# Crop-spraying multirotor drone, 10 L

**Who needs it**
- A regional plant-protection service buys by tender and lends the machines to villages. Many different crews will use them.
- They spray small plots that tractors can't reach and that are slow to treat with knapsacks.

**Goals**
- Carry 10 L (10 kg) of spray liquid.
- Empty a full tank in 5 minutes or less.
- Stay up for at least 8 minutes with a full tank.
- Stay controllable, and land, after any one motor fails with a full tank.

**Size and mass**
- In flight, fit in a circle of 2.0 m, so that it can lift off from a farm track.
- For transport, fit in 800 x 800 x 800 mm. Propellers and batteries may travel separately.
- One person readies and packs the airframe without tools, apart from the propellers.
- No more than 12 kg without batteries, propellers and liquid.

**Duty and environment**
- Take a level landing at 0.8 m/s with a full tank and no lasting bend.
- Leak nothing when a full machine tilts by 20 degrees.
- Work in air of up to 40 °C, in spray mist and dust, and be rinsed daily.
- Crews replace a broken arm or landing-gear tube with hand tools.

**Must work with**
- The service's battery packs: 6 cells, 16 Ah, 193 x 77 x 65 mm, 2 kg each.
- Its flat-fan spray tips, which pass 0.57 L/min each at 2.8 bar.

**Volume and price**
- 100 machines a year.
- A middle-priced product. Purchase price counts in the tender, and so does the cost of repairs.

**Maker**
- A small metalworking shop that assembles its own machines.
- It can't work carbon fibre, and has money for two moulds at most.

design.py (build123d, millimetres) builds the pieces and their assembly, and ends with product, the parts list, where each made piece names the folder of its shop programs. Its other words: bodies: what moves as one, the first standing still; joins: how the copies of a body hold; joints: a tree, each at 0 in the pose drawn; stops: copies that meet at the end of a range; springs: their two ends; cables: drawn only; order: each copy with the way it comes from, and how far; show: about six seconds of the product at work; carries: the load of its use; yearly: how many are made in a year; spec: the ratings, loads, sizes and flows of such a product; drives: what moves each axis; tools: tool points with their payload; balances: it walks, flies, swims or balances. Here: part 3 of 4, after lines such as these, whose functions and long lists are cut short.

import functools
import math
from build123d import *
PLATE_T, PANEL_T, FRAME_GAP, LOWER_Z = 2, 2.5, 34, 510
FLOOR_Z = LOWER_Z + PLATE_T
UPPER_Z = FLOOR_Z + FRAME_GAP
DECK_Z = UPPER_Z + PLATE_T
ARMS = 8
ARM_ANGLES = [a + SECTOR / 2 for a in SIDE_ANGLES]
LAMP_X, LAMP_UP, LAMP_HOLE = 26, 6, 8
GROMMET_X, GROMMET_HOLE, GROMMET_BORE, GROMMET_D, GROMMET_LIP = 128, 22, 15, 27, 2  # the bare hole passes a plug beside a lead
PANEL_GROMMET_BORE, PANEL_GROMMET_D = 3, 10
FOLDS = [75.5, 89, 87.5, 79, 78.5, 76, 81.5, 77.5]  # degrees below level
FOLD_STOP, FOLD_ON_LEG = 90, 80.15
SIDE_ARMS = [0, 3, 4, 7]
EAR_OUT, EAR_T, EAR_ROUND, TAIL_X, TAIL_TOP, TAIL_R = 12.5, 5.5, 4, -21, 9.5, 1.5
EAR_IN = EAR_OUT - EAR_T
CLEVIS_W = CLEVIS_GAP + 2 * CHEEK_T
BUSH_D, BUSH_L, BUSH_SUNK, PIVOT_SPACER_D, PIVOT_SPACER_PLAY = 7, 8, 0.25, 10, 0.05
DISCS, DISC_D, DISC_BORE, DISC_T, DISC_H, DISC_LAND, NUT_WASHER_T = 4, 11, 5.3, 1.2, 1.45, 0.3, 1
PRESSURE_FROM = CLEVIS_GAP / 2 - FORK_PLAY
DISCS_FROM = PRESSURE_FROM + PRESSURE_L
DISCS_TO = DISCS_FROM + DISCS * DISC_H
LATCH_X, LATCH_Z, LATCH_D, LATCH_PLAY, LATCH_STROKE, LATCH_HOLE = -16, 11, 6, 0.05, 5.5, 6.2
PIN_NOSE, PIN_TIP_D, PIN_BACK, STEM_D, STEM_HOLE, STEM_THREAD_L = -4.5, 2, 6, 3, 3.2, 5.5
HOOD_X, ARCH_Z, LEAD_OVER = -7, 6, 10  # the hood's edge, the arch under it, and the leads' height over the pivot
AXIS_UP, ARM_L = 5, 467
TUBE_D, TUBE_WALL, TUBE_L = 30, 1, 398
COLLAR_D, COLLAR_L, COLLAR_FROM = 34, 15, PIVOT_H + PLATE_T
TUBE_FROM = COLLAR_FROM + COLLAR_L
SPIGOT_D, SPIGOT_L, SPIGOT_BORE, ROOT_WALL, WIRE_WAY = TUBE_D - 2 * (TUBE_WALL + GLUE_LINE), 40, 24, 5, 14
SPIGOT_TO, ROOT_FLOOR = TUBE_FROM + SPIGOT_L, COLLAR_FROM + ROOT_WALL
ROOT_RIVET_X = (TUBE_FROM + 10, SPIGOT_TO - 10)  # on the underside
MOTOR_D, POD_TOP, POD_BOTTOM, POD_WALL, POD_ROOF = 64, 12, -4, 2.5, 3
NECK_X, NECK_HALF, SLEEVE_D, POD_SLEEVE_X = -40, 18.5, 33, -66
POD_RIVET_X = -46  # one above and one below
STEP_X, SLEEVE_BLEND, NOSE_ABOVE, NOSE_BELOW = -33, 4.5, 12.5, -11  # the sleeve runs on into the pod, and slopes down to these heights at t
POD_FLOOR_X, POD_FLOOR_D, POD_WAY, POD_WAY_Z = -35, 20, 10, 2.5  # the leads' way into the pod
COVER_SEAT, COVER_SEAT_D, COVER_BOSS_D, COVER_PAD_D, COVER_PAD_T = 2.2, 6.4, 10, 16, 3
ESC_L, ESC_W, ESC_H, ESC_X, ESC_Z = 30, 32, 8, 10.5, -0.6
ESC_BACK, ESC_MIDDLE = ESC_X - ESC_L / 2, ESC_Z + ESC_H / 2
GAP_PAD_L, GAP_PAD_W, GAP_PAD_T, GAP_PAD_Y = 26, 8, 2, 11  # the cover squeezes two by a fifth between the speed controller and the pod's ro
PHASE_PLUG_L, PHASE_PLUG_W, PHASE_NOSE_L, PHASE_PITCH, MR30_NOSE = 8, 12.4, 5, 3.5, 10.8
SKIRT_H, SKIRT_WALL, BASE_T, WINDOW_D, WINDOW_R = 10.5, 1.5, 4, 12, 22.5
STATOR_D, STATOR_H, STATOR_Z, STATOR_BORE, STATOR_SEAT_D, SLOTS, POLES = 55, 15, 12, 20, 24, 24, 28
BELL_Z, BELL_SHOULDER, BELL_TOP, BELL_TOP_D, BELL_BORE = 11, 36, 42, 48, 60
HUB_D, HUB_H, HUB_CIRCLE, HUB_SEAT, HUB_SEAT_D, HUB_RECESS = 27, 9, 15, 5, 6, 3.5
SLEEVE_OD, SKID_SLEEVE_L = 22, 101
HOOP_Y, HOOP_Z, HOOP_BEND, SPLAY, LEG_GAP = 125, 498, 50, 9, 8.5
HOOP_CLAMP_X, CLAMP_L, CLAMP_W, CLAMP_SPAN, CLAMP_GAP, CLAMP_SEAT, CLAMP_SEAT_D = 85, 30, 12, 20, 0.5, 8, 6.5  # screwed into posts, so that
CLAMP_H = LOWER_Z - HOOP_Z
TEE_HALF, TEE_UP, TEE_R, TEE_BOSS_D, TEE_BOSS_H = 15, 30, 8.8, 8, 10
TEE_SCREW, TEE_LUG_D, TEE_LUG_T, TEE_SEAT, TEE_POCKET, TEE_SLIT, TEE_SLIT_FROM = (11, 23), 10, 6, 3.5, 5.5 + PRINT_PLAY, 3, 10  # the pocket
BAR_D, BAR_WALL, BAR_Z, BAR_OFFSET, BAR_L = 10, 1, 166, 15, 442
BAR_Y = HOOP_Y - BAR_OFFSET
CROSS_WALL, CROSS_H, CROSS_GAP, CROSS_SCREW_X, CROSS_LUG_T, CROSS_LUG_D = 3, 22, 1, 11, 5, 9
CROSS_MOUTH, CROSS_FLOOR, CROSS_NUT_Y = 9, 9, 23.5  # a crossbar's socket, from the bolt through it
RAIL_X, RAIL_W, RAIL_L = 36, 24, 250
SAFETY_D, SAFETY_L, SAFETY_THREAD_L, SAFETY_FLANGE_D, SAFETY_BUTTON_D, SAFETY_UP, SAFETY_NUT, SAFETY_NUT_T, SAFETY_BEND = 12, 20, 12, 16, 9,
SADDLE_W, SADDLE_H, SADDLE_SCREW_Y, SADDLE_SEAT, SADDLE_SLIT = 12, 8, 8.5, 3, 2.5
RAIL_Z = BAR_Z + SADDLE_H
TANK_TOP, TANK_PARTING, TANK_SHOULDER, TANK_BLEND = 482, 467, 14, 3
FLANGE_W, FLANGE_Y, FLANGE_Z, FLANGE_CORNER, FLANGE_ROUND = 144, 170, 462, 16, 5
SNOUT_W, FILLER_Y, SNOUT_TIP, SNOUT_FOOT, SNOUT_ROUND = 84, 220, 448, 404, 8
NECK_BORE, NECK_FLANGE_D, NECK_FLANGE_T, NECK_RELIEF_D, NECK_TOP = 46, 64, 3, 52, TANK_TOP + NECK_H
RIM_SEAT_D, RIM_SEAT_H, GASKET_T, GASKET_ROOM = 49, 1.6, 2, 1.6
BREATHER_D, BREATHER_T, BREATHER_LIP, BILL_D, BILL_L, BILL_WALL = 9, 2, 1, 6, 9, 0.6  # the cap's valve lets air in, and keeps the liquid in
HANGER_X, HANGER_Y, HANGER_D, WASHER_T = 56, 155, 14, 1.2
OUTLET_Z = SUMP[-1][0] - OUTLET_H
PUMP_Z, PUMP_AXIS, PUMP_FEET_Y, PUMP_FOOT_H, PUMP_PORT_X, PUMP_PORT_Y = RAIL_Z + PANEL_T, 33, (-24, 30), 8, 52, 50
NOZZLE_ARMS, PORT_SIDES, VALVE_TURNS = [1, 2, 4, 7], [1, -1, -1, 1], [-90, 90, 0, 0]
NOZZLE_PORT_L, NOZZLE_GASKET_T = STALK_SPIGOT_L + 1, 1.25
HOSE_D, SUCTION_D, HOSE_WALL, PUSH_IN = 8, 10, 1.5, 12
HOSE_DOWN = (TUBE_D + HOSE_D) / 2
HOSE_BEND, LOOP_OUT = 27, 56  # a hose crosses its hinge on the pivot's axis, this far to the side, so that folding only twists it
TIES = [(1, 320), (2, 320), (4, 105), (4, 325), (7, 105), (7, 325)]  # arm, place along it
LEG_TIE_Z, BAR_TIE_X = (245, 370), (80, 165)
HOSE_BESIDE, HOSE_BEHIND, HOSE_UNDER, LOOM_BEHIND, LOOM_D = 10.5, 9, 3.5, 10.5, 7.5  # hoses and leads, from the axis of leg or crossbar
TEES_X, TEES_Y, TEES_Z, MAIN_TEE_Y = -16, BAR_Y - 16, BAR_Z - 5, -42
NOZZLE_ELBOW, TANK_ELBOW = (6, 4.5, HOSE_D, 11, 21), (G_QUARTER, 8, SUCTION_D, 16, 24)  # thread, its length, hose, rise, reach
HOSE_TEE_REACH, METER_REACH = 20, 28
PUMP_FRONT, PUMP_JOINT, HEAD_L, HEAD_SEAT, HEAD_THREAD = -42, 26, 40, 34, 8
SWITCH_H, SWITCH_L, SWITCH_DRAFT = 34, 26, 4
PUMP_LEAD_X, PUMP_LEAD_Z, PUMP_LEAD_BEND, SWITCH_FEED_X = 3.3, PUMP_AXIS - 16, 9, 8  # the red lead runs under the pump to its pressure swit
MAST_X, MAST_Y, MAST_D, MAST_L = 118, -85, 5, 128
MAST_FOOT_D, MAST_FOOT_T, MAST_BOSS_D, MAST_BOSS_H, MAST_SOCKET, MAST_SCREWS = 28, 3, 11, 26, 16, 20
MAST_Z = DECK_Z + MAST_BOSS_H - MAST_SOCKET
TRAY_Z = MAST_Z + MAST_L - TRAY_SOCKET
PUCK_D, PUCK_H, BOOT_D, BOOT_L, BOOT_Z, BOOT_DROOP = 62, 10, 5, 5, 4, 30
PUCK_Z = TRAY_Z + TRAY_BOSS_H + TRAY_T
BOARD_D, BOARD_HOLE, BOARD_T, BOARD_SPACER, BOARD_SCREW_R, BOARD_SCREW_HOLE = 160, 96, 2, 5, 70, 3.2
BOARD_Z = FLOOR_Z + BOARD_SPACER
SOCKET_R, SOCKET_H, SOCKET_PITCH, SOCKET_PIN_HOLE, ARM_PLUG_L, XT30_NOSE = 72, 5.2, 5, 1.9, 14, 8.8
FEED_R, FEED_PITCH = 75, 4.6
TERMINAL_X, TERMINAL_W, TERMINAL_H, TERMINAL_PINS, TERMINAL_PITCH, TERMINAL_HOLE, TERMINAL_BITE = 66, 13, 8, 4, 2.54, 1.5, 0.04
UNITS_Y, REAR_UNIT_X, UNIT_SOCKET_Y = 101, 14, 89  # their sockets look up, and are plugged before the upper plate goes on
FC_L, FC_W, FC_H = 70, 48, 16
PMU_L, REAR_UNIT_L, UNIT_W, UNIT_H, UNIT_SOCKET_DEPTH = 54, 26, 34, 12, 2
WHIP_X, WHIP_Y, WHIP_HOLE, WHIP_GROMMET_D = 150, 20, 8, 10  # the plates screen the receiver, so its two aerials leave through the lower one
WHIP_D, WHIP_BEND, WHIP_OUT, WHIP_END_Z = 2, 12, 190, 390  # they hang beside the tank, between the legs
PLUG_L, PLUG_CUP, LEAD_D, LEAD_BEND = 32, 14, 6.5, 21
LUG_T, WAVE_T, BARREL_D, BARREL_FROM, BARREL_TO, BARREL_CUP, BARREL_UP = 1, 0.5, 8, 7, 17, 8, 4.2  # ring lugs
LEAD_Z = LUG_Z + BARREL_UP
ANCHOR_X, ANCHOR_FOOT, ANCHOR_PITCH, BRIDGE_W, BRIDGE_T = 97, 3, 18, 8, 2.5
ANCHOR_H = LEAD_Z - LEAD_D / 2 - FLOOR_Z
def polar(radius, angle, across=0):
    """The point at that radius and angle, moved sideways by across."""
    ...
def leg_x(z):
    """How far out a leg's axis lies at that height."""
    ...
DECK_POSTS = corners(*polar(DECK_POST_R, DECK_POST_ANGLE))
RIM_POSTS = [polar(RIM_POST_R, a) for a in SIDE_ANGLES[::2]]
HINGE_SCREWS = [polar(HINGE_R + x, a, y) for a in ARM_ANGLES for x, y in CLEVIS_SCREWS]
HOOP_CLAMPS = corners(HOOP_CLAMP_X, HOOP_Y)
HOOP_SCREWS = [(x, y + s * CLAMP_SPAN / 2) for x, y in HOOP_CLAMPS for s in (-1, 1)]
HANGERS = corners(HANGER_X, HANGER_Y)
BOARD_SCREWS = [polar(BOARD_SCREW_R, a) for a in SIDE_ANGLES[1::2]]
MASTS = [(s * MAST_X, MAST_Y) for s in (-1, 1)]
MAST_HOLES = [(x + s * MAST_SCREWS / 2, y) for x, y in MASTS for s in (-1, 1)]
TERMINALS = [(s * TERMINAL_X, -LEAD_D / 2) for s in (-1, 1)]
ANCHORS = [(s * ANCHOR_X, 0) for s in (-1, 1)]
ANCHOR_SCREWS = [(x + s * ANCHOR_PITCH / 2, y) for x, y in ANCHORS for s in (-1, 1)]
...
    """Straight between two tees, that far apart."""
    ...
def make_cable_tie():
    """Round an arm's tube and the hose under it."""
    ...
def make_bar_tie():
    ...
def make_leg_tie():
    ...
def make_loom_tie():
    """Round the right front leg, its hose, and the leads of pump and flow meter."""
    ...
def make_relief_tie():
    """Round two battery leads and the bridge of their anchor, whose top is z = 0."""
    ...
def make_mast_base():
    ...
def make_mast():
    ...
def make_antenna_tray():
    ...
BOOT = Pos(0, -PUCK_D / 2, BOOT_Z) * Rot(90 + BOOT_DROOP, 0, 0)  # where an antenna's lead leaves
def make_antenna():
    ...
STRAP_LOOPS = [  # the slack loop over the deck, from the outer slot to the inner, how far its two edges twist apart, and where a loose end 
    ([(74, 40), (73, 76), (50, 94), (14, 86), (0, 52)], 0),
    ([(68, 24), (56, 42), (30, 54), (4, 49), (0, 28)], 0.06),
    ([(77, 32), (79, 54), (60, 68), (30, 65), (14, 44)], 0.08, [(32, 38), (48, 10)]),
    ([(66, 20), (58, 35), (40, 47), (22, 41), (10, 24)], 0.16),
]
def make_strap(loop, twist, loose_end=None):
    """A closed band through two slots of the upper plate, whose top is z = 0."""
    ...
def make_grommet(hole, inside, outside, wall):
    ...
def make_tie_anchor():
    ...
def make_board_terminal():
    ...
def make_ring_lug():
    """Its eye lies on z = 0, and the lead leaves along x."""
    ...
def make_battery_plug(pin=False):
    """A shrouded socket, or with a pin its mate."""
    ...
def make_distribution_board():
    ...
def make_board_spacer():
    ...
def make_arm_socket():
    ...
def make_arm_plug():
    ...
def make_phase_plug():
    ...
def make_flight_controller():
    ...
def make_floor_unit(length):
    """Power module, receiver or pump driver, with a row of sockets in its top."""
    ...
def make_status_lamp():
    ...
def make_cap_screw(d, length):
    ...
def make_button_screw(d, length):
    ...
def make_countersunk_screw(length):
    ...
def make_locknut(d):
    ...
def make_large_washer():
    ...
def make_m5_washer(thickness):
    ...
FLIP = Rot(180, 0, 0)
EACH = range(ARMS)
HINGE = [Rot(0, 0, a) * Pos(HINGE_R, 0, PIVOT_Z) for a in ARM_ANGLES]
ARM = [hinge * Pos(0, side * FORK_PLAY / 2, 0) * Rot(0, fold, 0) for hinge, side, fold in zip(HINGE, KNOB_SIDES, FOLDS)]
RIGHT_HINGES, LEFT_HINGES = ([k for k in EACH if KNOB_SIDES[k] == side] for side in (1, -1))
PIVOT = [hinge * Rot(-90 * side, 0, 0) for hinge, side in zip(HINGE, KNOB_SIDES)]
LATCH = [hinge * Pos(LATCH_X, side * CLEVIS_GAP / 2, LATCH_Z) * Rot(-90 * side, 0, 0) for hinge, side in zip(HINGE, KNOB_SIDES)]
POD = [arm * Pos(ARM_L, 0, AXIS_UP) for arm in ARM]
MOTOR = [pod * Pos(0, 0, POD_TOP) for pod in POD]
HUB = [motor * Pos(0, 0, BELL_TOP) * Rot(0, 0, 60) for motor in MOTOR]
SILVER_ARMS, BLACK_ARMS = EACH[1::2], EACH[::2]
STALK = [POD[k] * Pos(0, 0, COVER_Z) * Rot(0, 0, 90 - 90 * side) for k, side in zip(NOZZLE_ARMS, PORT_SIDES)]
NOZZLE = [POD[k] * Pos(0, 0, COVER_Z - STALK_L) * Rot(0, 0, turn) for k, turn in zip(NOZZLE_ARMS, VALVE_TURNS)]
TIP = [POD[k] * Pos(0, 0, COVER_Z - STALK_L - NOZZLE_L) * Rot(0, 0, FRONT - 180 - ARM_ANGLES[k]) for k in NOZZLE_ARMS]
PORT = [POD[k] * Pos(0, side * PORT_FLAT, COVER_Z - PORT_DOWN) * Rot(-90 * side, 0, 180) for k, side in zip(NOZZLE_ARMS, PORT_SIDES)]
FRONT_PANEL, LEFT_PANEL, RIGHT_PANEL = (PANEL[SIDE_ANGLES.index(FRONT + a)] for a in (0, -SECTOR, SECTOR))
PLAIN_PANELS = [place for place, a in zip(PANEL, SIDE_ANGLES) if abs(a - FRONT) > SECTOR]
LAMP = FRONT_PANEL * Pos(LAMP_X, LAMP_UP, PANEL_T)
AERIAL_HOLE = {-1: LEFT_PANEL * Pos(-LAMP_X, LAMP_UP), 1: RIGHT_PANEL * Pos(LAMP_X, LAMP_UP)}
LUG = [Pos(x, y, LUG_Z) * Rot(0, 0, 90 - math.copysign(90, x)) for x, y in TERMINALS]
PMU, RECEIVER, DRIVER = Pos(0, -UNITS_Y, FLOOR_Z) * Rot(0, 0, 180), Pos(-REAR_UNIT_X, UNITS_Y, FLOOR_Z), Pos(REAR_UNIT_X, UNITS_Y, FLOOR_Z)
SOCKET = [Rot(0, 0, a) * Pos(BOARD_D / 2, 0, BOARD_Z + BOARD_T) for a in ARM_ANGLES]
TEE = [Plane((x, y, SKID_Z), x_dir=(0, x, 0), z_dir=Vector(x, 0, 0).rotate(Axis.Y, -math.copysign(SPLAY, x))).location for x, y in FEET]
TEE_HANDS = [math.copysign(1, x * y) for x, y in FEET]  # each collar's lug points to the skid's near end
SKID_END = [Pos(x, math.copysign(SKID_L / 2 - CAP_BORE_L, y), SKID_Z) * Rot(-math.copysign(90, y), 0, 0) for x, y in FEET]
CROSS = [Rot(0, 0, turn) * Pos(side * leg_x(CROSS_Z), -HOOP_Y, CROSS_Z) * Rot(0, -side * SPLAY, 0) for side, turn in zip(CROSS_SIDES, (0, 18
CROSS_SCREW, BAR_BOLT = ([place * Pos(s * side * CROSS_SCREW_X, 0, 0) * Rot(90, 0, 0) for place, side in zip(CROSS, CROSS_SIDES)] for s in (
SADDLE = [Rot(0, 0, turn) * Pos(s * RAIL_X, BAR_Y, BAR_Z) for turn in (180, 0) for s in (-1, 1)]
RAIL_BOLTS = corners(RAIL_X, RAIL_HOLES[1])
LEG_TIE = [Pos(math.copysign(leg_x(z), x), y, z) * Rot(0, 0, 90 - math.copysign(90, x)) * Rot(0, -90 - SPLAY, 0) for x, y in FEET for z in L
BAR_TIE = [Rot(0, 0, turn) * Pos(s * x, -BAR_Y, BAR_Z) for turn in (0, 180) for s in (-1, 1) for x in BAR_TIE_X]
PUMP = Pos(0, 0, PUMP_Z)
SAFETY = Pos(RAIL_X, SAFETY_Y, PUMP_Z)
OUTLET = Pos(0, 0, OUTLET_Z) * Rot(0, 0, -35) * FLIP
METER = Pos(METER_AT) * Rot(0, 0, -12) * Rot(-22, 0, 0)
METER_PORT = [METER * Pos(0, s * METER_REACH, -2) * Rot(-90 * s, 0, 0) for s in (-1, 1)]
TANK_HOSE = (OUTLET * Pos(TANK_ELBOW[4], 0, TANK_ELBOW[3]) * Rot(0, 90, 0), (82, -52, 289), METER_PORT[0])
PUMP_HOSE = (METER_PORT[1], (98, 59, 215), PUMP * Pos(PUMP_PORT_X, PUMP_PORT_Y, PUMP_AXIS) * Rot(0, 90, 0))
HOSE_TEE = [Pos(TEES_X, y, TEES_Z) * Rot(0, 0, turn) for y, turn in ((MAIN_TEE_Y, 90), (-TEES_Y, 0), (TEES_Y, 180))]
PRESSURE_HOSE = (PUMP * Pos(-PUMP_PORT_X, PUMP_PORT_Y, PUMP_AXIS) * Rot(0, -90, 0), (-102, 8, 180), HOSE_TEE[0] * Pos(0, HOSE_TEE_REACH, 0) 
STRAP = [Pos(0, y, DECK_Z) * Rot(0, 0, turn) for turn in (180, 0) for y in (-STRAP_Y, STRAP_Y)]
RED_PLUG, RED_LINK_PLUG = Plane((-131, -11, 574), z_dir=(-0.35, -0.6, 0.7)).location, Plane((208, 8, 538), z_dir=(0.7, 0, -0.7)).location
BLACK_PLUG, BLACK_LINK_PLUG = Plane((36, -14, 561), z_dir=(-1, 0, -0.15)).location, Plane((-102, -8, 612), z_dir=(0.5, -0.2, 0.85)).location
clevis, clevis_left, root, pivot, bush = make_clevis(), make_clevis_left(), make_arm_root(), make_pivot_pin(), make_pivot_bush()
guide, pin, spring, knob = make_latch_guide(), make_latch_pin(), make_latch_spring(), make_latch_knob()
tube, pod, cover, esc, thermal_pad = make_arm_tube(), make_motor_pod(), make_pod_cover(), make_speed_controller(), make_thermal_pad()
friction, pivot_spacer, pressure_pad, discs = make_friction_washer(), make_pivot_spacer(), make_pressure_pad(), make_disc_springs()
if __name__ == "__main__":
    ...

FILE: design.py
    root_bush, pod_bush, phase_bush = make_lead_bush(WIRE_WAY, ROOT_WALL), make_lead_bush(POD_WAY, STEP_X + POD_WALL - POD_FLOOR_X), make_lead_bush(WINDOW_D, BASE_T)
    root_rivet, pod_rivet = make_rivet(TUBE_D, SPIGOT_BORE), make_rivet(SLEEVE_D, TUBE_D - 2 * TUBE_WALL)
    base, bell, stator, magnets, hub, phase_plug = make_motor_base(), make_motor_bell(), make_stator(), make_magnet_ring(), make_hub(), make_phase_plug()
    panel, front_panel, post, hanger = make_side_panel(), make_front_panel(), make_spacer_post(), make_tank_post()
    hoop, hoop_saddle, hoop_clamp = make_leg_hoop(), make_hoop_saddle(), make_hoop_clamp()
    skid, tee, sleeve, cap = make_skid(), make_skid_tee(), make_skid_sleeve(), make_skid_cap()
    bar, cross, cross_left, cross_cap, rail, saddle = make_crossbar(), make_cross_clamp(), make_cross_clamp_left(), make_cross_cap(), make_pump_rail(), make_bar_clamp()
    stalk, nozzle, gasket, nozzle_cap, elbow, hose_tee = make_nozzle_stalk(), make_nozzle_body(), make_nozzle_gasket(), make_nozzle_cap(), make_nozzle_elbow(), make_hose_tee()
    tie, bar_tie, leg_tie, loom_tie = make_cable_tie(), make_bar_tie(), make_leg_tie(), make_loom_tie()
    mast_base, mast, tray, antenna = make_mast_base(), make_mast(), make_antenna_tray(), make_antenna()
    socket, arm_plug, plug, link_plug = make_arm_socket(), make_arm_plug(), make_battery_plug(), make_battery_plug(pin=True)
    terminal, lug, anchor, relief_tie, spacer, unit = make_board_terminal(), make_ring_lug(), make_tie_anchor(), make_relief_tie(), make_board_spacer(), make_floor_unit(REAR_UNIT_L)
    grommet, panel_grommet = make_grommet(GROMMET_HOLE, GROMMET_BORE, GROMMET_D, PLATE_T), make_grommet(LAMP_HOLE, PANEL_GROMMET_BORE, PANEL_GROMMET_D, PANEL_T)
    whip_grommet = make_grommet(WHIP_HOLE, WHIP_D, WHIP_GROMMET_D, PLATE_T)
    cap3 = {length: make_cap_screw(3, length) for length in (10, 12, 20, 25, 35, 40)}
    button3 = {length: make_button_screw(3, length) for length in (8, 10, 14, 16)}
    button5 = {length: make_button_screw(5, length) for length in (8, 10, 12)}
    cap4, cap5, sunk3 = make_cap_screw(4, 16), make_cap_screw(5, 10), make_countersunk_screw(8)
    nut3, nut4, washer, nut_washer, wave_washer = make_locknut(3), make_locknut(4), make_large_washer(), make_m5_washer(NUT_WASHER_T), make_m5_washer(WAVE_T)
    assembly = Compound(children=[
        Pos(0, 0, LOWER_Z) * make_lower_plate(),  # Lower plate-1
        Pos(0, 0, UPPER_Z) * make_upper_plate(),  # Upper plate-1
        *[place * panel for place in PLAIN_PANELS],  # Side panel
        *[place * front_panel for place in (FRONT_PANEL, LEFT_PANEL * Pos(0, 0, PANEL_T) * Rot(0, 180, 0), RIGHT_PANEL)],  # Front panel
        *[place * panel_grommet for place in AERIAL_HOLE.values()],  # Panel grommet
        *[Pos(x, y, FLOOR_Z) * post for x, y in DECK_POSTS + RIM_POSTS + HOOP_SCREWS],  # Spacer post
        *[Pos(x, y, LOWER_Z) * FLIP * button3[10] for x, y in HINGE_SCREWS + DECK_POSTS + RIM_POSTS],  # Lower screw
        *[Pos(x, y, DECK_Z) * button3[10] for x, y in HINGE_SCREWS + DECK_POSTS + RIM_POSTS + HOOP_SCREWS],  # Upper screw
        *[HINGE[k] * clevis for k in RIGHT_HINGES],  # Clevis
        *[HINGE[k] * clevis_left for k in LEFT_HINGES],  # Clevis left
        *[place * Pos(0, 0, CLEVIS_W / 2) * pivot for place in PIVOT],  # Pivot pin
        *[place * FLIP * Pos(0, 0, PRESSURE_FROM) * pressure_pad for place in PIVOT],  # Pressure pad
        *[place * FLIP * Pos(0, 0, DISCS_FROM) * discs for place in PIVOT],  # Disc springs
        *[place * FLIP * Pos(0, 0, DISCS_TO) * nut_washer for place in PIVOT],  # Pivot washer
        *[place * FLIP * Pos(0, 0, DISCS_TO + NUT_WASHER_T) * nut4 for place in PIVOT],  # Pivot nut
        *[place * guide for place in LATCH],  # Latch guide
        *[place * pin for place in LATCH],  # Latch pin
        *[place * Pos(0, 0, PIN_BACK) * spring for place in LATCH],  # Latch spring
        *[place * knob for place in LATCH],  # Latch knob
        *[place * root for place in ARM],  # Arm root
        *[place * Rot(-90 * s, 0, 0) * Pos(0, 0, EAR_OUT - BUSH_SUNK - BUSH_L) * bush for place in ARM for s in (1, -1)],  # Pivot bush
        *[place * Rot(-90 * s, 0, 0) * Pos(0, 0, EAR_OUT) * friction for place in ARM for s in (1, -1)],  # Friction washer
        *[place * Rot(-90, 0, 0) * Pos(0, 0, -EAR_IN) * pivot_spacer for place in ARM],  # Pivot spacer
        *[place * Pos(TUBE_FROM, 0, AXIS_UP) * tube for place in ARM],  # Arm tube
        *[place * Pos(x, 0, AXIS_UP - TUBE_D / 2) * FLIP * root_rivet for place in ARM for x in ROOT_RIVET_X],  # Root rivet
        *[place * Pos(ROOT_FLOOR, 0, AXIS_UP) * Rot(0, 90, 0) * root_bush for place in ARM],  # Root lead bush
        *[place * Pos(POD_FLOOR_X, 0, POD_WAY_Z) * Rot(0, -90, 0) * pod_bush for place in POD],  # Pod lead bush
        *[place * pod for place in POD],  # Motor pod
        *[place * side * Pos(POD_RIVET_X, 0, SLEEVE_D / 2) * pod_rivet for place in POD for side in (Pos(), FLIP)],  # Pod rivet
        *[place * Pos(ESC_X, 0, ESC_Z) * esc for place in POD],  # Speed controller
        *[place * Pos(ESC_X, s * GAP_PAD_Y, ESC_Z + ESC_H) * thermal_pad for place in POD for s in (-1, 1)],  # Thermal pad
        *[place * Pos(ESC_BACK, 0, ESC_MIDDLE - SOCKET_H / 2) * phase_plug for place in POD],  # Phase plug
        *[place * Pos(0, 0, POD_BOTTOM) * cover for place in POD],  # Pod cover
        *[place * Pos(x, y, POD_BOTTOM - COVER_SEAT) * FLIP * button3[8] for place in POD for x, y in COVER_SCREWS],  # Cover screw
        *[place * base for place in MOTOR],  # Motor base
        *[place * Pos(*PHASE_WINDOW, BASE_T) * phase_bush for place in MOTOR],  # Phase bush
        *[place * Pos(x, y, -POD_ROOF) * FLIP * sunk3 for place in MOTOR for x, y in FOOT_SCREWS],  # Motor screw
        *[place * Pos(0, 0, STATOR_Z) * stator for place in MOTOR],  # Stator
        *[place * Pos(0, 0, -BELL_TOP) * bell for place in HUB],  # Motor bell

        *[place * Pos(0, 0, BELL_Z) * magnets for place in MOTOR],  # Magnet ring
        *[HUB[k] * hub for k in SILVER_ARMS],  # Silver hub
        *[HUB[k] * hub for k in BLACK_ARMS],  # Black hub
        *[place * Pos(x, y, HUB_SEAT) * cap3[10] for place in HUB for x, y in HUB_SCREWS],  # Hub screw
        *[Pos(0, s * HOOP_Y, 0) * hoop for s in (1, -1)],  # Leg hoop
        *[Pos(x, y, HOOP_Z) * hoop_saddle for x, y in HOOP_CLAMPS],  # Hoop saddle
        *[Pos(x, y, HOOP_Z) * FLIP * hoop_clamp for x, y in HOOP_CLAMPS],  # Hoop clamp
        *[Pos(x, y, HOOP_Z - CLAMP_H + CLAMP_SEAT) * FLIP * cap3[25] for x, y in HOOP_SCREWS],  # Hoop screw
        *[place * Pos(-HOOP_Y * s, 0, 0) * skid for place, s in zip(TEE, (1, -1))],  # Skid
        *[place * Rot(0, 90 - 90 * s, 0) * tee for place, s in zip(TEE, TEE_HANDS)],  # Skid tee
        *[place * Pos(s * TEE_SCREW[0], TEE_SCREW[1], TEE_SEAT) * cap3[12] for place, s in zip(TEE, TEE_HANDS)],  # Tee screw
        *[place * Pos(s * TEE_SCREW[0], TEE_SCREW[1], -TEE_SEAT) * Rot(0, 0, 30) * FLIP * nut3 for place, s in zip(TEE, TEE_HANDS)],  # Tee nut
        *[place * Pos(0, 0, TEE_BOSS_H) * cap3[25] for place in TEE],  # Skid bolt
        *[place * Pos(0, 0, -TEE_BOSS_H) * FLIP * nut3 for place in TEE],  # Skid nut
        *[place * Pos(0, 0, -SKID_SLEEVE_L / 2) * Rot(0, 90, 0) * sleeve for place in SKID_END],  # Skid sleeve
        *[place * cap for place in SKID_END],  # Skid cap
        *[place * cross for place in CROSS[:2]],  # Cross clamp
        *[place * cross_left for place in CROSS[2:]],  # Cross clamp left
        *[place * Rot(0, 0, 180) * cross_cap for place in CROSS],  # Cross cap
        *[place * FLIP * Pos(0, 0, CROSS_LUG_T) * button3[16] for place in CROSS_SCREW],  # Cross screw
        *[place * Pos(0, 0, CROSS_LUG_T) * nut3 for place in CROSS_SCREW],  # Cross nut
        *[place * Pos(0, 0, CROSS_LUG_T) * cap3[35] for place in BAR_BOLT],  # Bar bolt
        *[place * FLIP * Pos(0, 0, CROSS_NUT_Y) * nut3 for place in BAR_BOLT],  # Bar nut
        *[Pos(0, s * BAR_Y, BAR_Z) * bar for s in (-1, 1)],  # Crossbar
        *[Pos(s * RAIL_X, 0, RAIL_Z) * rail for s in (-1, 1)],  # Pump rail
        *[place * saddle for place in SADDLE],  # Bar clamp
        *[Pos(x, y, BAR_Z - SADDLE_H + SADDLE_SEAT) * FLIP * cap3[20] for x, y in RAIL_BOLTS],  # Rail bolt
        *[Pos(x, y, PUMP_Z) * nut3 for x, y in RAIL_BOLTS],  # Rail nut
        SAFETY * make_safety_switch(),  # Safety switch-1
        SAFETY * Pos(0, 0, -PANEL_T) * FLIP * make_switch_nut(),  # Switch nut-1
        PUMP * make_pump_motor(),  # Pump motor-1
        PUMP * make_pump_head(),  # Pump head-1
        PUMP * PUMP_LINE.location * make_pump_rotor(),  # Pump rotor-1
        *[PUMP * PUMP_LINE.location * Pos(x, y, PUMP_JOINT + HEAD_SEAT) * cap3[40] for x, y in HEAD_SCREWS],  # Head screw
        *[Pos(x, y, PUMP_Z + PUMP_FOOT_H) * cap4 for x, y in PUMP_FEET],  # Pump screw
        *[Pos(x, y, RAIL_Z) * FLIP * nut4 for x, y in PUMP_FEET],  # Pump nut
        Pos() * make_tank(),  # Tank-1
        Pos(0, FILLER_Y, TANK_TOP) * make_filler_neck(),  # Filler neck-1
        *[Pos(x, y, TANK_TOP) * hanger for x, y in HANGERS],  # Tank post
        *[Pos(x, y, FLOOR_Z) * button5[10] for x, y in HANGERS],  # Post screw
        *[Pos(x, y, FLANGE_Z) * FLIP * washer for x, y in HANGERS],  # Tank washer
        *[Pos(x, y, FLANGE_Z - WASHER_T) * FLIP * cap5 for x, y in HANGERS],  # Tank bolt
        Pos(0, FILLER_Y, NECK_TOP - RIM_SEAT_H) * make_strainer(),  # Strainer-1
        Pos(0, FILLER_Y, NECK_TOP + GASKET_ROOM - GASKET_T) * make_cap_gasket(),  # Cap gasket-1
        Pos(0, FILLER_Y, NECK_TOP) * make_tank_cap(),  # Tank cap-1
        Pos(0, FILLER_Y, NECK_TOP + GASKET_ROOM + BREATHER_LIP) * make_cap_valve(),  # Cap valve-1
        Pos(0, 0, OUTLET_Z) * make_outlet_boss(),  # Outlet boss-1
        OUTLET * make_tank_elbow(),  # Tank elbow-1
        METER * make_flow_meter(),  # Flow meter-1
        Pos() * make_hose(SUCTION_D, *TANK_HOSE),  # Tank hose-1
        Pos() * make_hose(SUCTION_D, *PUMP_HOSE),  # Pump hose-1
        *[place * hose_tee for place in HOSE_TEE],  # Hose tee
        Pos() * make_hose(HOSE_D, *PRESSURE_HOSE),  # Pressure hose-1
        Pos(TEES_X, (MAIN_TEE_Y - TEES_Y) / 2, TEES_Z) * Rot(0, 0, 90) * make_branch_hose(TEES_Y + MAIN_TEE_Y),  # Front branch hose-1
        Pos(TEES_X, (MAIN_TEE_Y + TEES_Y) / 2, TEES_Z) * Rot(0, 0, 90) * make_branch_hose(TEES_Y - MAIN_TEE_Y),  # Rear branch hose-1
        *[place * stalk for place in STALK],  # Nozzle stalk
        *[place * Pos(0, 0, COVER_PAD_T) * washer for place in STALK],  # Stalk washer
        *[place * Pos(0, 0, COVER_PAD_T + WASHER_T) * button5[12] for place in STALK],  # Stalk screw
        *[place * elbow for place in PORT],  # Nozzle elbow
        *[place * nozzle for place in NOZZLE],  # Nozzle body
        *[place * Pos(0, 0, -NOZZLE_PORT_L) * gasket for place in NOZZLE],  # Nozzle gasket
        *[place * nozzle_cap for place in TIP],  # Nozzle cap
        *[ARM[k] * Pos(x, 0, AXIS_UP) * tie for k, x in TIES],  # Cable tie
        *[place * bar_tie for place in BAR_TIE],  # Bar tie
        *[place * leg_tie for place in LEG_TIE[:6]],  # Leg tie
        *[place * loom_tie for place in LEG_TIE[6:]],  # Loom tie
        *[Pos(x, y, DECK_Z) * mast_base for x, y in MASTS],  # Mast base
        *[Pos(x, y, DECK_Z + MAST_FOOT_T) * cap3[10] for x, y in MAST_HOLES],  # Mast screw
        *[Pos(x, y, UPPER_Z) * FLIP * nut3 for x, y in MAST_HOLES],  # Mast nut
        *[Pos(x, y, MAST_Z) * mast for x, y in MASTS],  # Mast
        *[Pos(x, y, TRAY_Z) * tray for x, y in MASTS],  # Antenna tray
        *[Pos(x, y, PUCK_Z) * antenna for x, y in MASTS],  # Antenna
        STRAP[0] * make_strap(*STRAP_LOOPS[0]),  # Left front strap-1
        STRAP[1] * make_strap(*STRAP_LOOPS[1]),  # Left rear strap-1
        STRAP[2] * make_strap(*STRAP_LOOPS[2]),  # Right front strap-1
        STRAP[3] * make_strap(*STRAP_LOOPS[3]),  # Right rear strap-1
        *[Pos(x, y, UPPER_Z) * grommet for x, y in GROMMETS],  # Grommet
        Pos(*GROMMETS[1], LOWER_Z) * grommet,  # Grommet-3
        *[Pos(x, y, LOWER_Z) * whip_grommet for x, y in WHIPS],  # Aerial grommet
        RED_PLUG * plug,  # Red plug-1
        BLACK_PLUG * plug,  # Black plug-1
        RED_LINK_PLUG * link_plug,  # Red link plug-1
        BLACK_LINK_PLUG * link_plug,  # Black link plug-1
        Pos(0, 0, BOARD_Z) * make_distribution_board(),  # Distribution board-1
        *[Pos(x, y, FLOOR_Z) * spacer for x, y in BOARD_SCREWS],  # Board spacer
        *[Pos(x, y, LOWER_Z) * FLIP * button3[14] for x, y in BOARD_SCREWS],  # Board screw
        *[Pos(x, y, BOARD_Z + BOARD_T) * nut3 for x, y in BOARD_SCREWS],  # Board nut
        *[Pos(x, y, BOARD_Z + BOARD_T) * terminal for x, y in TERMINALS],  # Board terminal
        *[place * lug for place in LUG],  # Ring lug
        *[place * Pos(0, 0, LUG_T) * wave_washer for place in LUG],  # Lug washer
        *[place * Pos(0, 0, LUG_T + WAVE_T) * button5[8] for place in LUG],  # Lug screw
        *[Pos(x, y, FLOOR_Z) * anchor for x, y in ANCHORS],  # Tie anchor
        *[Pos(x, y, FLOOR_Z + ANCHOR_FOOT) * button3[10] for x, y in ANCHOR_SCREWS],  # Anchor screw
        *[Pos(x, y, LOWER_Z) * FLIP * nut3 for x, y in ANCHOR_SCREWS],  # Floor nut
        *[Pos(x, y, FLOOR_Z + ANCHOR_H) * relief_tie for x, y in ANCHORS],  # Relief tie
        *[place * socket for place in SOCKET],  # Arm socket
        *[place * arm_plug for place in SOCKET],  # Arm plug
        Pos(0, 0, FLOOR_Z) * make_flight_controller(),  # Flight controller-1
        PMU * make_floor_unit(PMU_L),  # Power module-1
        RECEIVER * unit,  # Receiver-1
        DRIVER * unit,  # Pump driver-1
        LAMP * make_status_lamp(),  # Status lamp-1
    ])


def spot(place, x=0, y=0, z=0):
    """A point of a placed piece, in the product's frame."""
    return [round(v, 3) for v in (place * Pos(x, y, z)).position]


def way(place, x=0, y=0, z=1):
    """A direction of a placed piece, in the product's frame."""
    return [round(v, 6) for v in ((place * Pos(x, y, z)).position - place.position).normalized()]


def copies(name, count, first=0):
    return [f"{name}-{first + i + 1}" for i in range(count)]


def of(k, name, count=1):
    """The copies of a piece that belong to arm k."""
    return copies(name, count, k * count)


def hub_of(k):
    return f"{'Silver' if k in SILVER_ARMS else 'Black'} hub-{k // 2 + 1}"


def clevis_of(k):
    return f"Clevis-{RIGHT_HINGES.index(k) + 1}" if k in RIGHT_HINGES else f"Clevis left-{LEFT_HINGES.index(k) + 1}"


def nozzle_of(k):
    return [f"{name}-{NOZZLE_ARMS.index(k) + 1}" for name in ("Nozzle stalk", "Stalk washer", "Stalk screw", "Nozzle elbow", "Nozzle body", "Nozzle gasket", "Nozzle cap")] if k in NOZZLE_ARMS else []


def ties_of(k):
    return [f"Cable tie-{i + 1}" for i, (arm, _) in enumerate(TIES) if arm == k]


def arm_body(k):
    counts = {"Arm root": 1, "Pivot bush": 2, "Friction washer": 2, "Pivot spacer": 1, "Arm tube": 1, "Root rivet": 2, "Motor pod": 1, "Pod rivet": 2, "Speed controller": 1, "Pod cover": 1,
              "Cover screw": 4, "Motor base": 1, "Motor screw": 4, "Stator": 1, "Phase plug": 1, "Root lead bush": 1, "Pod lead bush": 1, "Phase bush": 1, "Thermal pad": 2}
    return [copy for name, count in counts.items() for copy in of(k, name, count)] + nozzle_of(k) + ties_of(k)


def rotor_body(k):
    counts = {"Motor bell": 1, "Magnet ring": 1, "Hub screw": 2}
    return [copy for name, count in counts.items() for copy in of(k, name, count)] + [hub_of(k)]


def arm_joins(k):
    n = k + 1
    return [[f"Latch guide-{n}", clevis_of(k), "press"], *[[bush, f"Arm root-{n}", "press"] for bush in of(k, "Pivot bush", 2)],
            *[[washer, f"Arm root-{n}", "glue"] for washer in of(k, "Friction washer", 2)],
            [f"Arm tube-{n}", f"Arm root-{n}", "glue"], [f"Arm tube-{n}", f"Motor pod-{n}", "glue"],  # toughened epoxy, and two blind rivets at each end
            *[[rivet, f"Arm root-{n}", "stake"] for rivet in of(k, "Root rivet", 2)], *[[rivet, f"Arm tube-{n}", "stake"] for rivet in of(k, "Pod rivet", 2)],
            *[[pad, f"{name}-{n}", "glue"] for pad in of(k, "Thermal pad", 2) for name in ("Speed controller", "Motor pod")],  # by their adhesive faces, which peel off; the cover's ribs keep them pressed
            [f"Root lead bush-{n}", f"Arm root-{n}", "snap"], [f"Pod lead bush-{n}", f"Motor pod-{n}", "snap"],
            [f"Arm plug-{n}", f"Arm socket-{n}", "press"], [f"Phase plug-{n}", f"Speed controller-{n}", "press"],  # held by their sprung contacts
            [f"Arm socket-{n}", "Distribution board-1", "solder"], *[[tie, f"Arm tube-{n}", "tie"] for tie in ties_of(k)]]


def fold_end(k):
    return (FOLD_ON_LEG if k in SIDE_ARMS else FOLD_STOP) - FOLDS[k]


def arm_joints(k):
    n = k + 1
    return [{"name": f"latch {n}", "type": "slide", "on": "frame", "moves": f"latch {n}", "at": spot(LATCH[k]), "axis": way(LATCH[k]), "range": [0, LATCH_STROKE]},
            {"name": f"fold {n}", "type": "hinge", "on": "frame", "moves": f"arm {n}", "at": spot(HINGE[k]), "axis": way(HINGE[k], 0, 1, 0), "range": [-FOLDS[k], fold_end(k)],
             "after": {f"latch {n}": LATCH_STROKE}, "holds_by": [of(k, "Friction washer", 2)[k in LEFT_HINGES], clevis_of(k)]},  # level, the latch pin locks it too
            {"name": f"rotor {n}", "type": "hinge", "on": f"arm {n}", "moves": f"rotor {n}", "at": spot(MOTOR[k]), "axis": way(MOTOR[k])}]


def arm_stops(k):
    n = k + 1
    rest = [f"Pod cover-{n}", f"Skid tee-{SIDE_ARMS.index(k) + 1}"] if k in SIDE_ARMS else [f"Arm root-{n}", "Lower plate-1"]
    return [{"joint": f"latch {n}", "at": 0, "between": [f"Latch knob-{n}", f"Latch guide-{n}"]},
            {"joint": f"latch {n}", "at": LATCH_STROKE, "between": [f"Latch pin-{n}", f"Latch guide-{n}"]},
            {"joint": f"fold {n}", "at": -FOLDS[k], "between": [f"Arm root-{n}", clevis_of(k)]},
            {"joint": f"fold {n}", "at": fold_end(k), "between": rest}]


UP, DOWN = [0, 0, 1], [0, 0, -1]
MOTOR_PIECES = ["Motor base", "Phase bush", "Stator", "Magnet ring", "Motor bell"]


def put(what, side=None, travel=30, **more):
    what = [what] if isinstance(what, str) else what
    return {"put": what, **({"from": side, "travel": travel} if side else {}), **more}


def group(name, steps, side, travel):
    return [{"group": name, "steps": steps}, put(f"@{name}", side, travel)]


def hinge_steps(k):
    n, out, back = k + 1, way(LATCH[k]), way(LATCH[k], z=-1)
    latch = [put(f"Latch guide-{n}"), put(f"Latch spring-{n}", back), put(f"Latch pin-{n}", back), put(f"Latch knob-{n}", out)]
    return group(f"hinge {n}", [put(clevis_of(k)), *group(f"latch {n}", latch, out, 30)], UP, 40)


def arm_steps(k):
    n, up, down, out, back = k + 1, way(ARM[k]), way(ARM[k], z=-1), way(ARM[k], 1, 0, 0), way(ARM[k], -1, 0, 0)
    motor = [put([f"{name}-{n}" for name in MOTOR_PIECES]), put(hub_of(k), up), put(of(k, "Hub screw", 2), up)]
    cover, nozzle = [put(f"Pod cover-{n}")], []
    if k in NOZZLE_ARMS:
        stalk, washer, screw, elbow, body, gasket, cap = nozzle_of(k)
        cover += [put(stalk, down), put(washer, up), put(screw, up)]
        nozzle = [put(elbow, way(PORT[NOZZLE_ARMS.index(k)])), *group(f"nozzle {n}", [put([body, cap]), put(gasket, up)], down, 30)]
    controller = [put(f"Speed controller-{n}"), put(of(k, "Thermal pad", 2), up)]
    plug = put(f"Phase plug-{n}", path=[[(PHASE_NOSE_L + 1) * v for v in back], [30 * v for v in down]])  # while the pod is open
    ears = [put(of(k, name, 2)[i], way(ARM[k], 0, s, 0)) for i, s in enumerate((1, -1)) for name in ("Pivot bush", "Friction washer")]
    pod = [put(f"Motor pod-{n}"), put(f"Pod lead bush-{n}", back, 40)]
    arm = [put(f"Arm root-{n}"), put(f"Pivot spacer-{n}", down), *ears, put(f"Root lead bush-{n}", out, 60), put(f"Arm tube-{n}", out, 50), put(of(k, "Root rivet", 2), down),
           *group(f"pod {n}", pod, out, 40), *[put(rivet, side) for rivet, side in zip(of(k, "Pod rivet", 2), (up, down))], *group(f"motor {n}", motor, up, 30),
           put(of(k, "Motor screw", 4), down), *group(f"controller {n}", controller, down, 30), plug, *group(f"cover {n}", cover, down, 30), put(of(k, "Cover screw", 4), down), *nozzle]
    pivot = [put(f"{name}-{n}", way(PIVOT[k], z=-1), 25) for name in ("Pressure pad", "Disc springs", "Pivot washer", "Pivot nut")]
    return [*group(f"arm {n}", arm, up, 200), put(f"Pivot pin-{n}", way(PIVOT[k]), 60), *pivot, put(f"Arm plug-{n}", way(SOCKET[k], 1, 0, 0), 10)]


def gear_steps():
    steps = [put(copies("Hoop saddle", 4), DOWN), put(copies("Leg hoop", 2), DOWN), put(copies("Hoop clamp", 4), DOWN), put(copies("Spacer post", 8, 8), UP), put(copies("Hoop screw", 8), DOWN, 40)]
    tank = [put("Tank-1"), put("Filler neck-1", UP), put("Outlet boss-1", DOWN), put("Tank elbow-1", DOWN), put("Strainer-1", UP, 40), put("Cap gasket-1", UP), put(["Tank cap-1", "Cap valve-1"], UP)]
    steps += [*group("tank", tank, DOWN, 500), put(copies("Tank washer", 4), DOWN), put(copies("Tank bolt", 4), DOWN, 40)]
    for n, s in ((1, 1), (2, -1)):  # each crossbar takes its four clamps first, and is laid against its legs from inside
        bar = [put(f"Crossbar-{n}"), *[put(clamp, [s * end, 0, 0], 200) for clamp, end in zip(of(n - 1, "Bar clamp", 2), (1, -1))],
               put(f"Cross clamp-{n}", [s, 0, 0]), put(f"Cross clamp left-{n}", [-s, 0, 0])]
        steps += [{"group": f"crossbar {n}", "steps": bar}, put(f"@crossbar {n}", path=[[0, s * 20, 0], [0, 0, -200]])]
    for n, place in enumerate(CROSS_SCREW, 1):
        steps += [put(f"Cross cap-{n}", way(place)), put(f"Bar bolt-{n}", way(place), 40), put([f"Cross screw-{n}", f"Bar nut-{n}"], way(place, z=-1), 20), put(f"Cross nut-{n}", way(place), 15)]
    pump = [put(["Pump motor-1", "Pump rotor-1"]), put("Pump head-1", [0, 1, 0]), put(copies("Head screw", 4), [0, 1, 0], 70),
            put(copies("Pump rail", 2), DOWN), put(copies("Pump screw", 4), UP), put(copies("Pump nut", 4), DOWN),
            put("Safety switch-1", UP), put("Switch nut-1", DOWN)]
    steps += [{"group": "pump", "steps": pump}, put("@pump", path=[[0, 0, 15], [0, -300, 0]]), put(copies("Rail bolt", 4), DOWN), put(copies("Rail nut", 4), UP, 15)]
    for n, ends in ((1, (0, 3)), (2, (1, 2))):  # each skid takes its two tees first, and is pushed up both legs at once
        skid, outside, inside = [put(f"Skid-{n}")], way(TEE[ends[0]]), way(TEE[ends[0]], z=-1)
        for i in ends:
            skid += [put(f"Skid tee-{i + 1}", way(SKID_END[i]), 160), put(of(i, "Skid bolt"), outside), put(of(i, "Skid nut"), inside),
                     *[put(f"{name}-{i + 1}", way(SKID_END[i]), 130) for name in ("Skid sleeve", "Skid cap")]]
        steps += [*group(f"skid {n}", skid, way(TEE[ends[0]], 0, -1, 0), 30), put([f"Tee nut-{i + 1}" for i in ends], inside), put([f"Tee screw-{i + 1}" for i in ends], outside)]
    return steps


STRAPS = ["Left front strap-1", "Left rear strap-1", "Right front strap-1", "Right rear strap-1"]
HOSE_ENDS = {"Tank hose-1": ("Tank elbow-1", "Flow meter-1"), "Pump hose-1": ("Flow meter-1", "Pump head-1"), "Pressure hose-1": ("Pump head-1", "Hose tee-1"),
             "Front branch hose-1": ("Hose tee-1", "Hose tee-2"), "Rear branch hose-1": ("Hose tee-1", "Hose tee-3")}
GEAR_TIES = {**{tie: f"Crossbar-{i // 4 + 1}" for i, tie in enumerate(copies("Bar tie", 8))},
             **{tie: f"Leg hoop-{i // 4 + 1}" for i, tie in enumerate(copies("Leg tie", 6) + copies("Loom tie", 2))}}
AVIONICS = ["Flight controller-1", "Power module-1", "Receiver-1", "Pump driver-1"]
ORDER = [
    put("Lower plate-1"), put("Grommet-3", UP), put(copies("Aerial grommet", 2), UP),
    *[step for k in EACH for step in hinge_steps(k)],
    put(copies("Spacer post", 8), UP), put(copies("Lower screw", 40), DOWN),
    put(copies("Tank post", 4), DOWN), put(copies("Post screw", 4), UP, 45),
    put(copies("Board spacer", 4), UP), put(copies("Board screw", 4), DOWN), *group("board", [put("Distribution board-1"), put(copies("Arm socket", ARMS) + copies("Board terminal", 2), UP)], UP, 40),
    put(copies("Board nut", 4), UP), put(AVIONICS, UP, 40),
    put(copies("Tie anchor", 2), UP), put(copies("Anchor screw", 4), UP), put(copies("Floor nut", 4), DOWN),
    put(copies("Ring lug", 2), UP), put(copies("Lug washer", 2), UP), put(copies("Lug screw", 2), UP), put(copies("Relief tie", 2), in_place="tied"),
    *gear_steps(),
    *[step for k in EACH for step in arm_steps(k)],
    put(copies("Side panel", 5), UP, 40), *group("front panel", [put("Front panel-1"), put("Status lamp-1", way(LAMP))], UP, 40),
    *[step for n, hole in enumerate(AERIAL_HOLE.values(), 1) for step in group(f"antenna panel {n}", [put(f"Front panel-{n + 1}"), put(f"Panel grommet-{n}", way(hole))], UP, 40)],
    *group("upper plate", [put("Upper plate-1"), put(copies("Grommet", 2), UP), put(copies("Mast base", 2), UP), put(copies("Mast screw", 4), UP), put(copies("Mast nut", 4), DOWN),
                           put(STRAPS, in_place="threaded")], UP, 30),
    put(copies("Upper screw", 48), UP), put(["Red plug-1", "Red link plug-1", "Black link plug-1"], UP, 8),
    put(copies("Mast", 2), UP), put(copies("Antenna tray", 2), UP), put(copies("Antenna", 2), UP),
    put("Black plug-1", UP, 8),
    # The curved hoses are bent by hand and pushed into their fittings
    put("Tank hose-1", in_place="threaded"), put("Flow meter-1", way(METER_PORT[1]), 15), put(["Pump hose-1", "Pressure hose-1"], in_place="threaded"),
    *group("manifold", [put("Hose tee-1"), put("Front branch hose-1", [0, -1, 0]), put("Rear branch hose-1", [0, 1, 0]), put("Hose tee-2", [0, -1, 0]), put("Hose tee-3", [0, 1, 0])], [1, 0, 0], 15),
    put(copies("Cable tie", len(TIES)) + list(GEAR_TIES), in_place="tied"),
]


def cable(d, finish, *points):
    return {"d": d, "finish": finish, "through": list(points)}


def on(body, place, point, heading):
    return [body, spot(place, *point), way(place, *heading)]


def fixed(point, heading):
    return on("frame", Pos(), point, heading)


def into(body, place, mouth, heading, depth=PUSH_IN):
    """A hose's or lead's last stretch, from a socket's mouth to its floor."""
    return [on(body, place, mouth, heading), on(body, place, Vector(mouth) + Vector(heading) * depth, heading)]


def out_of(place, mouth, heading, depth=PUSH_IN):
    return [on("frame", place, Vector(mouth) - Vector(heading) * depth, heading), on("frame", place, mouth, heading)]


def bend(body, place, start, heading, toward, radius, angle=90):
    """An even bend from start, which turns from its heading toward another direction."""
    ahead, aside = Vector(heading), Vector(toward)
    turns = [polar(1, a) for a in range(0, angle + 1, 30)]
    return [on(body, place, Vector(start) + (ahead * sin + aside * (1 - cos)) * radius, ahead * cos + aside * sin) for cos, sin in turns]


def backward(points):
    return [[body, at, [-v for v in heading]] for body, at, heading in points[::-1]]


X, Y, Z = (1, 0, 0), (0, 1, 0), (0, 0, 1)
NX, NY, NZ = (-1, 0, 0), (0, -1, 0), (0, 0, -1)
RED, BLACK, WHITE, HOSE = "#d8382f plastic", "black rubber", "white plastic", "#d5d9da plastic"
FC_Z, UNIT_Z, UNIT_SOCKET_Z, BOARD_TOP = FLOOR_Z + FC_H / 2, FLOOR_Z + UNIT_H / 2, FLOOR_Z + UNIT_H - UNIT_SOCKET_DEPTH, BOARD_Z + BOARD_T


def arm_cables(k):
    """Supply pair and signal lead over the pivot and through the tube, and three phase leads from their plug up to the stator."""
    arm, a, plug_back = f"arm {k + 1}", ARM_ANGLES[k], ESC_BACK - PHASE_PLUG_L

    def through(y, drop=0):
        return [on("frame", HINGE[k], (-58, y, 5), (1, 0, 0.2)), on("frame", HINGE[k], (-2, y, LEAD_OVER), X), on(arm, ARM[k], (2, y, LEAD_OVER - 0.3), (1, 0, -0.1)),
                on(arm, ARM[k], (COLLAR_FROM, y, AXIS_UP + 2.5), (1, 0, -0.2)), on(arm, ARM[k], (SPIGOT_TO, y, AXIS_UP), X),
                *[on(arm, POD[k], (x, 0.8 * y, POD_WAY_Z - drop), X) for x in (POD_SLEEVE_X, STEP_X + 4)]]

    leads = [cable(3, colour, on("frame", SOCKET[k], (ARM_PLUG_L, s * SOCKET_PITCH / 2, SOCKET_H / 2), X), *through(s * 3), on(arm, POD[k], (ESC_BACK, s * 12, ESC_MIDDLE), X))
             for s, colour in ((-1, RED), (1, BLACK))]
    sx, sy = (math.copysign(1, v) for v in polar(1, a))
    port = fixed((sx * (FC_L / 2 - 1), sy * 14, FC_Z), (sx, 0, 0.2)) if k in SIDE_ARMS else fixed((sx * 12, sy * (FC_W / 2 - 1), FC_Z), (0, sy, 0.2))
    leads.append(cable(1.6, WHITE, port, on("frame", SOCKET[k], (0, 0, 8), X), *through(0, 2.7), *[on(arm, POD[k], (x, 8, ESC_Z + 1), X) for x in (plug_back, ESC_BACK)]))
    return leads + [cable(3, BLACK, *bend(arm, POD[k], (plug_back, y, ESC_MIDDLE), NX, Z, WINDOW_R + plug_back), on(arm, MOTOR[k], (-WINDOW_R, y, STATOR_Z - 2.5), Z))
                    for y in (-PHASE_PITCH, 0, PHASE_PITCH)]


def along_leg(sx, sy, z, inward, behind, way_up=1):
    """A point beside a leg, heading up or down along it."""
    return fixed((sx * (leg_x(z) - inward), sy * (HOOP_Y - behind), z), (-sx * way_up * math.tan(math.radians(SPLAY)), 0, way_up))


def nozzle_hose(i):
    """From a tee along the crossbar, up the leg, in a loop beside the hinge and down the arm."""
    k = NOZZLE_ARMS[i]
    arm, side = f"arm {k + 1}", -PORT_SIDES[i]
    sx, sy = (math.copysign(1, v) for v in polar(1, ARM_ANGLES[k]))
    crossing = (0, side * LOOP_OUT, 0)
    return cable(HOSE_D, HOSE, *out_of(Pos(TEES_X, sy * TEES_Y, TEES_Z), (sx * HOSE_TEE_REACH, 0, 0), (sx, 0, 0)), fixed((sx * BAR_TIE_X[0], sy * (BAR_Y - HOSE_BEHIND), BAR_Z - HOSE_UNDER), (sx, 0, 0)),
                 *bend("frame", Pos(), (sx * BAR_TIE_X[1], sy * (BAR_Y - HOSE_BEHIND), BAR_Z - HOSE_UNDER), (sx, 0, 0), Z, HOSE_BEND + 5, 60),
                 *[along_leg(sx, sy, z, HOSE_BESIDE, 0) for z in LEG_TIE_Z], *backward(bend("frame", HINGE[k], crossing, (0, side, 0), NZ, HOSE_BEND)),
                 *bend(arm, ARM[k], crossing, (0, -side, 0), X, HOSE_BEND)[1:], on(arm, ARM[k], (68, side * 15, AXIS_UP - 15), (1, -side * 0.52, -0.3)),
                 *[on(arm, ARM[k], (x, 0, AXIS_UP - HOSE_DOWN - 0.1), X) for x in (103, 330)],
                 *into(arm, PORT[i], (NOZZLE_ELBOW[4], 0, NOZZLE_ELBOW[3]), NX))


def down_the_leg(lane):
    """Through the lower plate's grommet and over the tank to the right front leg, side by side."""
    x, r = GROMMET_X + lane, 10
    return [*bend("frame", Pos(), (x, r, FLOOR_Z + r), NY, NZ, r), *bend("frame", Pos(), (x, 0, LOWER_Z - 5), NZ, NY, r), fixed((GROMMET_X + 6, -80, 496 + 1.5 * lane), (0.3, -1, 0)),
            fixed((166, 10 - HOOP_Y - lane, 478), (0.65, -0.1, -0.75)), *[along_leg(1, -1, z, 0, LOOM_BEHIND - 1.4 - lane, -1) for z in (420, 310)]]


def pump_lead(y, colour, *end):
    return cable(2, colour, on("frame", DRIVER, (REAR_UNIT_L / 2, 8 + y, UNIT_H / 3), X), fixed((92, 78 + 1.4 * y, UNIT_Z - 2), (1, -1, 0)), *down_the_leg(y),
                 along_leg(1, -1, BAR_Z + 50, 0, LOOM_BEHIND - 1.4 - y, -1), fixed((196, -BAR_Y - 9 - y, BAR_Z + 4), (-0.7, 0, -1)), fixed((172, -BAR_Y - 2 - y, BAR_Z - 10), (-1, 0.15, 0)),
                 fixed((135, -BAR_Y - y, BAR_Z - 11), NX), fixed((75, -BAR_Y - y, BAR_Z - 9), NX), fixed((36, 2 - BAR_Y - y, BAR_Z - 12), NX), fixed((14 - y, -BAR_Y + 24, BAR_Z - 12), (-0.3, 1, 0.3)), *end)

def to_switch(x):
    """Under the pump's foot, between the rails, and up into the pressure switch."""
    y, z = PUMP_JOINT + HEAD_L + SWITCH_L / 2, PUMP_LEAD_Z - 2 * PUMP_LEAD_BEND
    underside = PUMP_AXIS - (SWITCH_H - SWITCH_L * math.tan(math.radians(SWITCH_DRAFT))) / 2
    return [on("frame", PUMP, (x, PUMP_FRONT, z), Y), *bend("frame", PUMP, (x, y - PUMP_LEAD_BEND, z), Y, Z, PUMP_LEAD_BEND), on("frame", PUMP, (x, y, underside), Z)]


def antenna_lead(s):
    """Down beside the mast, over the plate's edge and in through a panel."""
    hole = AERIAL_HOLE[s]
    return cable(3, BLACK, on("frame", Pos(s * MAST_X, MAST_Y, PUCK_Z) * BOOT, (0, 0, BOOT_L), Z), fixed((s * (MAST_X + 2), MAST_Y - 45, PUCK_Z - 16), (s * 0.1, 0, -1)),
                 fixed((s * (MAST_X + 16), MAST_Y - 32, 605), (s * 0.2, 0.1, -1)), *backward(bend("frame", hole, (0, 0, PANEL_T + GROMMET_LIP), Z, Y, 11)), on("frame", hole, (0, 0, -8), NZ),
                 fixed((s * 84, -66, 535), (-s, 0.7, 0)), fixed((s * 58, -24, 533), (-s * 0.6, 1, -0.2)), fixed((s * (FC_L / 2 - 1), -6, FC_Z), (-s, 0, -0.3)))


def receiver_aerial(s):
    """From the receiver's back, between the posts, down through its grommet and over the tank's shoulder; its last 30 are bare."""
    x, z, back = s * WHIP_X, UPPER_Z - WHIP_BEND, UNITS_Y + UNIT_W / 2
    return cable(WHIP_D, BLACK, *bend("frame", Pos(), (s * 6 - REAR_UNIT_X, back, UNIT_Z), Y, (s, 0, 0), WHIP_BEND), fixed((s * 68, 112, UNIT_Z + 3), (s, -0.8, 0.1)),
                 fixed((s * 108, 72, z), (s * 0.6, -1, 0)), *bend("frame", Pos(), (x - s * WHIP_BEND, WHIP_Y, z), (s, 0, 0), NZ, WHIP_BEND),
                 *bend("frame", Pos(), (x, WHIP_Y, LOWER_Z - GROMMET_LIP), NZ, (s, 0, 0), WHIP_BEND, 60), *[fixed((s * WHIP_OUT, WHIP_Y, WHIP_END_Z + up), NZ) for up in (65, 0)])


def to_grommet(s, lane):
    """A battery lead over its anchor and up through its grommet."""
    y = lane * LEAD_D / 2
    return [fixed((s * ANCHOR_X, y, LEAD_Z), (s, 0, 0)), *bend("frame", Pos(), (s * (GROMMET_X - LEAD_BEND), y, LEAD_Z), (s, 0, 0), Z, LEAD_BEND)]


def over_the_top(lane, toward):
    """From the right grommet, until it lies level."""
    return bend("frame", Pos(), (GROMMET_X, lane * LEAD_D / 2, LEAD_Z + LEAD_BEND), Z, toward, LEAD_BEND)


def outlet_lead(s, x, socket_x, colour):
    """In a bow from its hole in the board to a socket of the power module or the pump driver."""
    span = Vector(socket_x - x, s * (UNIT_SOCKET_Y - FEED_R))
    return cable(2, colour, fixed((x, s * FEED_R, BOARD_TOP), Z), *bend("frame", Pos(), (x, s * FEED_R, UNIT_SOCKET_Z), Z, span.normalized(), span.length / 2, 180))


def unit_lead(d, colour, s, socket_x, port_x):
    """From a unit's socket over the board to the flight controller."""
    return cable(d, colour, *bend("frame", Pos(), (socket_x, s * UNIT_SOCKET_Y, UNIT_SOCKET_Z + 3), Z, (0, -s, 0), 11), fixed((port_x, s * (FC_W / 2 - 1), FC_Z), (0, -s, -0.3)))


LUG_MOUTH = (BARREL_TO, 0, BARREL_UP)
CABLES = [
    *[lead for k in EACH for lead in arm_cables(k)],
    # Battery leads: plus, minus, and the link between the two packs, which is one unbroken lead with a red sleeve from the right grommet on
    cable(LEAD_D, RED, *out_of(LUG[0], LUG_MOUTH, X, BARREL_CUP), *to_grommet(-1, -1), *into("frame", RED_PLUG, (0, 0, 0), Z, PLUG_CUP)),
    cable(LEAD_D, BLACK, *out_of(LUG[1], LUG_MOUTH, X, BARREL_CUP), *to_grommet(1, -1), *over_the_top(-1, NX)[1:], *into("frame", BLACK_PLUG, (0, 0, 0), Z, PLUG_CUP)),
    cable(LEAD_D, BLACK, *out_of(BLACK_LINK_PLUG, (0, 0, 0), NZ, PLUG_CUP), *backward(to_grommet(-1, 1)), *[fixed((s * (TERMINAL_X - 6), 10, LEAD_Z + 3), X) for s in (-1, 1)], *to_grommet(1, 1)),
    cable(LEAD_D, RED, *over_the_top(1, X), *into("frame", RED_LINK_PLUG, (0, 0, 0), Z, PLUG_CUP)),
    # Fused outlets to the power module and the pump driver
    *[outlet_lead(-1, x, x, colour) for x, colour in ((-FEED_PITCH / 2, RED), (FEED_PITCH / 2, BLACK))],
    *[outlet_lead(1, x, x + REAR_UNIT_X - 5, colour) for x, colour in ((FEED_PITCH / 2, RED), (-FEED_PITCH / 2, BLACK))],
    # Flight controller: 5 V, receiver, pump signal, lamp, antennas, flow meter
    unit_lead(3, BLACK, -1, 12, 4), unit_lead(2, BLACK, 1, -REAR_UNIT_X, -4), unit_lead(1.6, WHITE, 1, REAR_UNIT_X + 4, 4),
    cable(2, BLACK, on("frame", LAMP, (0, 0, 0), NZ), on("frame", LAMP, (0, 0, -20), NZ), fixed((-8, -64, 534), Y), fixed((-4, -FC_W / 2 + 1, FC_Z), (0, 1, -0.3))),
    antenna_lead(-1), antenna_lead(1),
    cable(3, BLACK, fixed((FC_L / 2 - 1, 6, FC_Z), (1, 0, 0.3)), fixed((72, 18, 529), X), *bend("frame", Pos(), (GROMMET_X - 3.7 - 12, 24, FLOOR_Z + 10), X, NY, 12), *down_the_leg(-3.7),
          fixed((178, -50, 262), (-0.6, 1, -0.1)), on("frame", METER, (22, 0, 6), NX)),
    # Safety switch: beside the flow meter's lead to the leg, through the loom's ties, and along the front of the crossbar
    cable(1.6, WHITE, fixed((FC_L / 2 - 1, 0, FC_Z), (1, 0, 0.3)), fixed((72, 14.3, 528), X), *bend("frame", Pos(), (GROMMET_X - 6.2 - 9.5, 21.5, FLOOR_Z + 10), X, NY, 9.5), *down_the_leg(-6.2)[:8],
          fixed((132, -80, 487), (0.3, -1, 0)), fixed((164, -112.5, 476), (0.65, -0.1, -0.75)), *[along_leg(1, -1, z, 2.6, 11.2, -1) for z in (420, 310, BAR_Z + 50)],
          fixed((193.5, -119, 171.7), (-1, 0, -0.8)), fixed((165, -121, 165), NX), fixed((70, -132, 152), (-1, -0.3, -0.2)),
          *bend("frame", SAFETY, (SAFETY_BEND, 0, -SAFETY_L - SAFETY_BEND), NX, Z, SAFETY_BEND)),
    receiver_aerial(-1), receiver_aerial(1),
    # Pump: plus from its driver to the pressure switch and on to the motor, minus straight back
    pump_lead(-1.1, RED, *to_switch(SWITCH_FEED_X)),
    cable(2, RED, *backward(bend("frame", PUMP, (PUMP_LEAD_X, PUMP_FRONT, PUMP_LEAD_Z), NY, NZ, PUMP_LEAD_BEND, 180) + to_switch(PUMP_LEAD_X)[1:])),
    pump_lead(1.1, BLACK, on("frame", PUMP, (-PUMP_LEAD_X, PUMP_FRONT, PUMP_LEAD_Z), Y)),
    *[nozzle_hose(i) for i in range(len(NOZZLE_ARMS))],
]

BLACK_ANODISED, RED_ANODISED, GRAPHITE, CARBON, BLACK_PLASTIC, NATURAL = "#1c1c1f anodised", "#b5201c anodised", "#26272a anodised", "#26272a plastic", "#19191b plastic", "#e9eef1 plastic"
